Hello,

We build powered roller conveyors for pallets and steel stock. Each driven roller takes power from one roller chain and passes it to the next roller through a second chain. We need a double roller chain sprocket that carries both, about 400 a year.

Both chains are single-strand No. 100 to ASME B29.1: pitch 31.75 mm, rollers 19.05 mm, inner width 19.05 mm, link plates up to 30.2 mm high. The longest pin end stands 23 mm from the chain's centreline. The two chains must keep at least 2 mm apart, even when both wander. Either may pull up to 22 kN, and at worst one shaft takes all of it. Shafts turn at 20 to 150 rpm. Chain speed should vary by no more than 2% within a turn.

Our shafts differ, so we stock R1 split taper bushings. These need a bore of 101.6 mm at the wide end, tapering 1:16 on diameter, and a keyway 19.05 mm wide with its floor 55.6 mm from the axis, parallel to it. Three 3/8-16 UNC screws, evenly spaced on a 117.5 mm circle with one opposite the key, draw the bushing in. They enter up to 28.6 mm and pull about 20 kN each. The flange is 136.5 mm across and needs a flat face to jack against.

Inside the guard there is room for 210 mm diameter and 80 mm length, bushing flange and chains not counted. Please stay under 6.5 kg, as one fitter holds the sprocket while starting the screws.

The conveyors stand indoors in dry, dusty halls, and the chains are oiled. We change chains at 3% stretch and want the sprocket to outlast at least three of them.

Regards,
Conveyor engineering

---

**What the chains and the bushing demand**

The chains and the bushing fix most interfaces. What remains open is the tooth count, the row spacing, the body between the rows, the material and the way it is made.

Three load cases matter:
- Chain pull: 22 kN, taken on a single tooth to be safe.
- Torque: 22,000 N × 0.0864 m = 1,900 Nm, if the shaft takes everything.
- Clamping: three screws at 20 kN wedge the bushing outward and try to burst the hub.

**Design decisions**

1. **One body carries both rows.** Two single sprockets, each on its own bushing, would leave each hub under 40 mm long in the 80 mm space. Torque from one chain to the other would also have to cross two tapers and the shaft. Two toothed plates welded to a hub would need lining up, and their welds would carry the full torque. One solid piece passes torque straight through and has only one bore to make true.

2. **17 teeth, the fewest that clear the bushing.** Midway between two pins, the chain's centreline comes closest to the axis.
   - With 16 teeth it lies 79.8 mm out. The plates reach in to 79.8 − 15.1 = 64.7 mm and hit the flange, whose radius is 68.25 mm.
   - With 17 teeth the plates stay at 84.9 − 15.1 = 69.8 mm and clear it by about 1.6 mm.
   - 18 teeth would fit, at about 199 mm diameter and 6.4 kg, but gain nothing needed here. 19 would weigh about 7.2 kg.

   An odd count also makes each tooth meet inner and outer links in turn on a chain with an even number of links. The pitch diameter is 31.75 / sin(180°/17) = 172.8 mm, and the speed ripple is 1 − cos(180°/17) = 1.7%.

3. **Rows 50.8 mm apart.** The 35.8 mm spacing of a duplex sprocket suits one chain with shared pins. Two separate chains need 2 × 23 = 46 mm for their pin ends, 1.45 mm for side play and 2 mm of air, so 49.5 mm at least. I take 50.8 mm. With 17.6 mm teeth flush with both end faces, the body is 68.4 mm long.

4. **A drum that stays under the link plates.** At 136.5 mm it matches the flange and has the same 1.6 mm below the plates, except at the fillets, which use it all up when a chain runs hard to one side. A larger drum would strengthen the hub but use up that gap. The corners at the rows have 2 mm fillets, which avoid a sharp notch and suit a round-nosed tool.

5. **Teeth that guide the chain and carry its rollers.**
   - The seat radius is 9.61 mm against the roller's 9.525 mm, so the roller settles without jamming.
   - The 17.6 mm width leaves 1.45 mm of play between the inner plates.
   - Each side has a straight bevel, 3.2 mm wide and 8 mm deep. It starts at the pitch line, so a new chain's rollers bear on the full width below it. The tip is 11.2 mm wide and can catch a chain 3.9 mm off line. The bevel is smaller than the standard's, so it steers less.
   - The outside diameter is 188.9 mm, which leaves a turned land of about 2.5 mm on each tip.

6. **Tooth strength, new and worn.** With a new chain, the worst section lies about 6.3 mm below the load: 22,000 × 6.3 / (17.6 × 15.1² / 6) ≈ 207 N/mm². At 3% stretch the rollers ride about 2.6 mm higher, still 5.5 mm below the tips. The stress is then 22,000 × 7.4 / (17.6 × 13.6² / 6) ≈ 300 N/mm², greatest at the surface. In service several teeth share the pull. Soft C45 of this size yields at about 275 N/mm², so the worn tooth relies on its hard case; fatigue at up to 150 rpm is still to be worked out.

7. **C45 steel, with hard teeth and a soft hub.** One roller carrying everything presses on the flank with an estimated 1,700 N/mm², which soft steel would not survive for long. C45 can be hardened by induction just where it is needed. Carburising would mean masking the bore and threads. The teeth go to 40 to 50 HRC, 1.5 mm deep, only outside a 144 mm circle. The threads end at 127 mm diameter, so 8.5 mm of soft metal lies between.

8. **A hub that has to withstand the wedge.** With friction of 0.1 and the bushing bearing along the whole bore, the taper presses at about 60,000 / (π × 99.5 × 68.4 × 0.13) ≈ 22 N/mm². The weakest wall is in the drum beside a screw hole, where about 8.5 mm of metal remains: 22 × 50.2 / 8.5 ≈ 130 N/mm² on average. That is under half the yield stress, but leaves out notches and the bending where the keyway thins the wall; these must be calculated before release. The keyway's corners are rounded to 0.5 mm to ease the notch there. If the key alone took the torque, it would carry 1,900 / 0.0525 ≈ 36 kN. With a full-length key that is 36,000 / (68.4 × 6.3) ≈ 84 N/mm² on the keyway's side, well below yield.

9. **Blind threads, long enough for the screws.** The holes are threaded 32 mm deep. Less two pitches of tap lead, the thread is full down to 28.8 mm, and the screws enter 28.6 mm. With 0.2 mm to spare, 32 mm must be the least depth allowed. The drill goes to 38 mm, so the tap has room below. On the 117.5 mm circle, 3.2 mm of wall remains to the bore at the wide end and 4.7 mm to the drum's surface. Right at the face, countersink and bore chamfer narrow the 3.2 mm to 1.9 mm.

**Making 400 a year**

At this volume forging dies do not pay, so the sprocket is cut from hollow bar. More than half of the blank becomes chips; that is the price of having no dies.

1. Saw a ring, 194 mm outside and 74 mm inside.
2. Turn the tapped face, rims, groove, bevels and taper, then the second side. Taper and groove are cut in one chucking so that they run true together. A ledge stays in the bore for clamping.
3. Mill the teeth, each row from its own side. A cutter long enough to reach through both rows would chatter. The seat radius sets the largest cutter, and a sprung roller in a finished gap lines up the second row.
4. Drill, countersink and tap the three holes.
5. Bore out the ledge and finish the small end of the taper.
6. Broach the keyway, which is straight and open at both ends for this.
7. Deburr in a vibrating trough, before hardening.
8. Induction harden one row at a time, quench and temper.
9. Grind the taper, since hardening can move the ring.
10. Black oxide and oil. The layer is about a micron, so the fits need no allowance.

**Bought parts**

None. Bushing, keys, screws and chains are the customer's.

**Fitting it to the conveyor**

1. Clean both tapers and leave them dry; grease would let the screws wedge the hub harder.
2. Seat the outer key, insert the bushing and start the screws loosely.
3. Slide the unit onto the keyed shaft, screw heads outward.
4. Line up each row with its partner by straight edge.
5. Tighten the screws in turn, in stages. A gap must remain under the flange.
6. Fit and tension the chains, then close the guard.

**Check against the brief**

| Target | Verdict |
|---|---|
| 400 a year | Met by batch machining, without dies |
| Diameter up to 210 mm | Met: 188.9 mm |
| Length up to 80 mm | Met: 68.4 mm |
| Mass under 6.5 kg | Met: about 5.6 kg |
| Chains at least 2 mm apart | Met: 50.8 − 46 − 1.45 = 3.35 mm |
| Speed variation up to 2% | Met: 1.7% |
| 22 kN pull | Calculated at about 207 N/mm² new and 300 N/mm² worn; fatigue to be worked out, teeth to be tested |
| R1 bushing | Nominal sizes match, and the flat face reaches 153.6 mm across, past the 136.5 mm flange; taper, key depth and threads to be tested with a bushing |
| Dry, dusty hall | Met while oiled; black oxide alone does not stop rust |
| Outlast three chains | To be tested |

**Weak spots**

- The hardened zone is a ring around a hub that must stay soft. If the heat spreads inward, threads and keyway harden and may crack. The heat treater must work to the 144 mm circle, and the first pieces need hardness checks at the threads.
- Only 3.2 mm of metal separates the threads from the taper. The bushing's sizes fix this, so the wall's stress under full screw pull needs its own sum.
- The drum's fillets rise 2 mm at the tooth sides, more than the 1.6 mm under the plates. A straight-edged plate of full height can rub there when its chain runs hard to one side. The fillets must shrink to 1 mm, which leaves about 0.6 mm of air.

design.py (build123d, millimetres) builds the pieces and their assembly, and ends with product, the parts list, where each made piece names the folder of its shop programs. Its other words: order: each copy with the way it comes from, and how far; show: about six seconds of the product at work; stands: false if it is held, hung or bolted down; spins: how it spins; part_of: the larger machine; yearly: how many are made in a year; spec: the ratings, loads, sizes and flows of such a product.

FILE: design.py
from math import radians, sin, tan

from build123d import *


INCH = 25.4

# Teeth: ASME B29.1 form for No. 100 roller chain, one strand on each row
TEETH = 17
PITCH = 1.25 * INCH
ROLLER_D = 0.75 * INCH
TOOTH_ANGLE = 360 / TEETH
PITCH_R = PITCH / 2 / sin(radians(TOOTH_ANGLE / 2))
SEAT_R = (1.005 * ROLLER_D + 0.003 * INCH) / 2
SEAT_ANGLE = 55 - 60 / TEETH
WORK_R = SEAT_R + 0.8 * ROLLER_D
WORK_ANGLE = 18 - 56 / TEETH
STRAIGHT = 2.2
TOP_R = 12  # tips are eased a little more than the standard's
TOP_ANGLE = 45  # runs out beyond the rim, which leaves a land on each tip
OUTSIDE_D = 188.9
TOOTH_W = 17.6
BEVEL_W = 3.2  # the side bevel is straight, and smaller than the standard's
BEVEL_H = 8
ROW_CENTRES = 2 * INCH
WIDTH = ROW_CENTRES + TOOTH_W

# Hard teeth on a soft hub
HARD_D = 144  # only the rims outside this circle are to be hardened
CASE_DEPTH = 1.5

# Drum: stays under the link plates
DRUM_D = 136.5
DRUM_FILLET = 2

# Bore and keyway: for a split taper bushing R1 and its 3/4 in outer key
BORE_D = 4 * INCH  # wide end, at the tapped face
TAPER = 1 / 16  # on the diameter
SMALL_D = BORE_D - TAPER * WIDTH
BORE_CHAMFER = 0.8
KEY_W = 0.75 * INCH
KEY_FLOOR = 55.6  # from the axis
KEY_CORNER = 0.5  # eases the notch in the wedged hub

# Holes for the R1 bushing's cap screws: 3/8-16 UNC, blind, one opposite the keyway
SCREWS = 3
SCREW_CIRCLE = 117.5
SCREW_D = 3 / 8 * INCH
SCREW_PITCH = INCH / 16
THREAD_DEPTH = 32  # a 1-3/4 in screw enters 28.6 at most, and the tap's lead takes two pitches
TAP_DRILL_D = 5 / 16 * INCH
DRILL_DEPTH = 38
DRILL_POINT = 140
POINT_H = TAP_DRILL_D / 2 / tan(radians(DRILL_POINT / 2))
COUNTERSINK_D = 10.5

AXIS_HEIGHT = 93.1

CHAIN_PULL = 22000  # N, the greatest working load of No. 100 chain


def tooth_flank():
    """One side of a tooth gap on +X, from the root out: seat, working curve, straight, topping curve."""
    with BuildLine(mode=Mode.PRIVATE):
        seat = JernArc((PITCH_R - SEAT_R, 0), (0, 1), SEAT_R, -SEAT_ANGLE)
        work = JernArc(seat @ 1, seat % 1, WORK_R, -WORK_ANGLE)
        straight = Line(work @ 1, work @ 1 + (work % 1) * STRAIGHT)
        top = JernArc(straight @ 1, straight % 1, TOP_R, TOP_ANGLE)
    return [seat, work, straight, top]


def make_sprocket():
    """Axis along Z: plain face at z = 0, tapped face on top, keyway toward +X under a tooth."""
    tip_r = OUTSIDE_D / 2
    bevel_r = tip_r - BEVEL_H
    flank = tooth_flank()
    with BuildSketch() as gap:
        with BuildLine():
            add(flank)
            Line(flank[-1] @ 1, (tip_r + PITCH, 0))
            mirror(about=Plane.XZ)
        make_face()

    with BuildPart() as sprocket:
        # Turned blank: drum with taper bore, and two bevelled rims
        with BuildSketch(Plane.XZ) as section:
            Polygon((SMALL_D / 2, 0), (DRUM_D / 2, 0), (DRUM_D / 2, WIDTH), (BORE_D / 2, WIDTH), align=None)
            with Locations((0, 0), (0, ROW_CENTRES)):
                Polygon((DRUM_D / 2, 0), (bevel_r, 0), (tip_r, BEVEL_W), (tip_r, TOOTH_W - BEVEL_W),
                        (bevel_r, TOOTH_W), (DRUM_D / 2, TOOTH_W), align=None)
            groove = section.vertices().filter_by_position(Axis.Y, TOOTH_W / 2, WIDTH - TOOTH_W / 2)
            fillet(groove.group_by(Axis.X)[0], DRUM_FILLET)
            chamfer(section.vertices().sort_by(Axis.X)[:2], BORE_CHAMFER)
        revolve(axis=Axis.Z)

        # Tooth gaps, in line through both rows
        with BuildSketch():
            with PolarLocations(0, TEETH, TOOTH_ANGLE / 2):
                add(gap.sketch)
        extrude(amount=WIDTH, mode=Mode.SUBTRACT)

        # Keyway
        with BuildSketch():
            RectangleRounded(KEY_FLOOR, KEY_W, KEY_CORNER, align=(Align.MIN, Align.CENTER))
        extrude(amount=WIDTH, mode=Mode.SUBTRACT)

        # Tapped holes, each ending in the drill's point
        with Locations((0, 0, WIDTH)), PolarLocations(SCREW_CIRCLE / 2, SCREWS, 180):
            CounterSinkHole(SCREW_D / 2, COUNTERSINK_D / 2, THREAD_DEPTH, 90)
            Hole(TAP_DRILL_D / 2, DRILL_DEPTH)
            with Locations((0, 0, -DRILL_DEPTH - POINT_H / 2)):
                Cone(0, TAP_DRILL_D / 2, POINT_H, mode=Mode.SUBTRACT)
    return sprocket.part


if __name__ == "__main__":
    upright = Location((WIDTH / 2, 0, AXIS_HEIGHT), (0, -90, 0)) * Rot(Z=180 - TOOTH_ANGLE / 2)
    assembly = Compound(children=[
        upright * make_sprocket(),  # Sprocket-1
    ])

product = {
    "name": "Double single roller chain sprocket, No. 100, 17 teeth",
    "yearly": 400,
    "part_of": "roller chain drive",
    "pieces": {"Sprocket": {"folder": "sprocket", "material": "steel C45", "finish": "blackened steel"}},
    "order": [{"put": ["Sprocket-1"]}],
    # It is carried on the machine's shaft and turns with it; shaft and bushing are no part of the product
    "stands": False,
    "spins": {"axis": [1, 0, 0], "at": [0, 0, AXIS_HEIGHT]},
    "show": [{"move": {"spin": 720}, "seconds": 6, "steady": True}],
    "spec": {
        "size": [WIDTH, OUTSIDE_D, OUTSIDE_D],  # over the circle that the tips sweep
        "grams": 5640,  # nominal
        "mates": [["Sprocket-1", "sprocket 100"], ["Sprocket-1", "split taper hub R1"], ["Sprocket-1", "3/8-16"],
                  ["Sprocket-1", f"PCD {SCREW_CIRCLE}"]],
        # One chain drives and one is driven; each pull is shared by several teeth, but put on one here
        "loads": [{"on": "Sprocket-1", "newtons": CHAIN_PULL, "way": [0, side, 0],
                   "at": [side * ROW_CENTRES / 2, side * (ROLLER_D - PITCH) / 2, AXIS_HEIGHT + PITCH_R]}
                  for side in (1, -1)],
    },
}
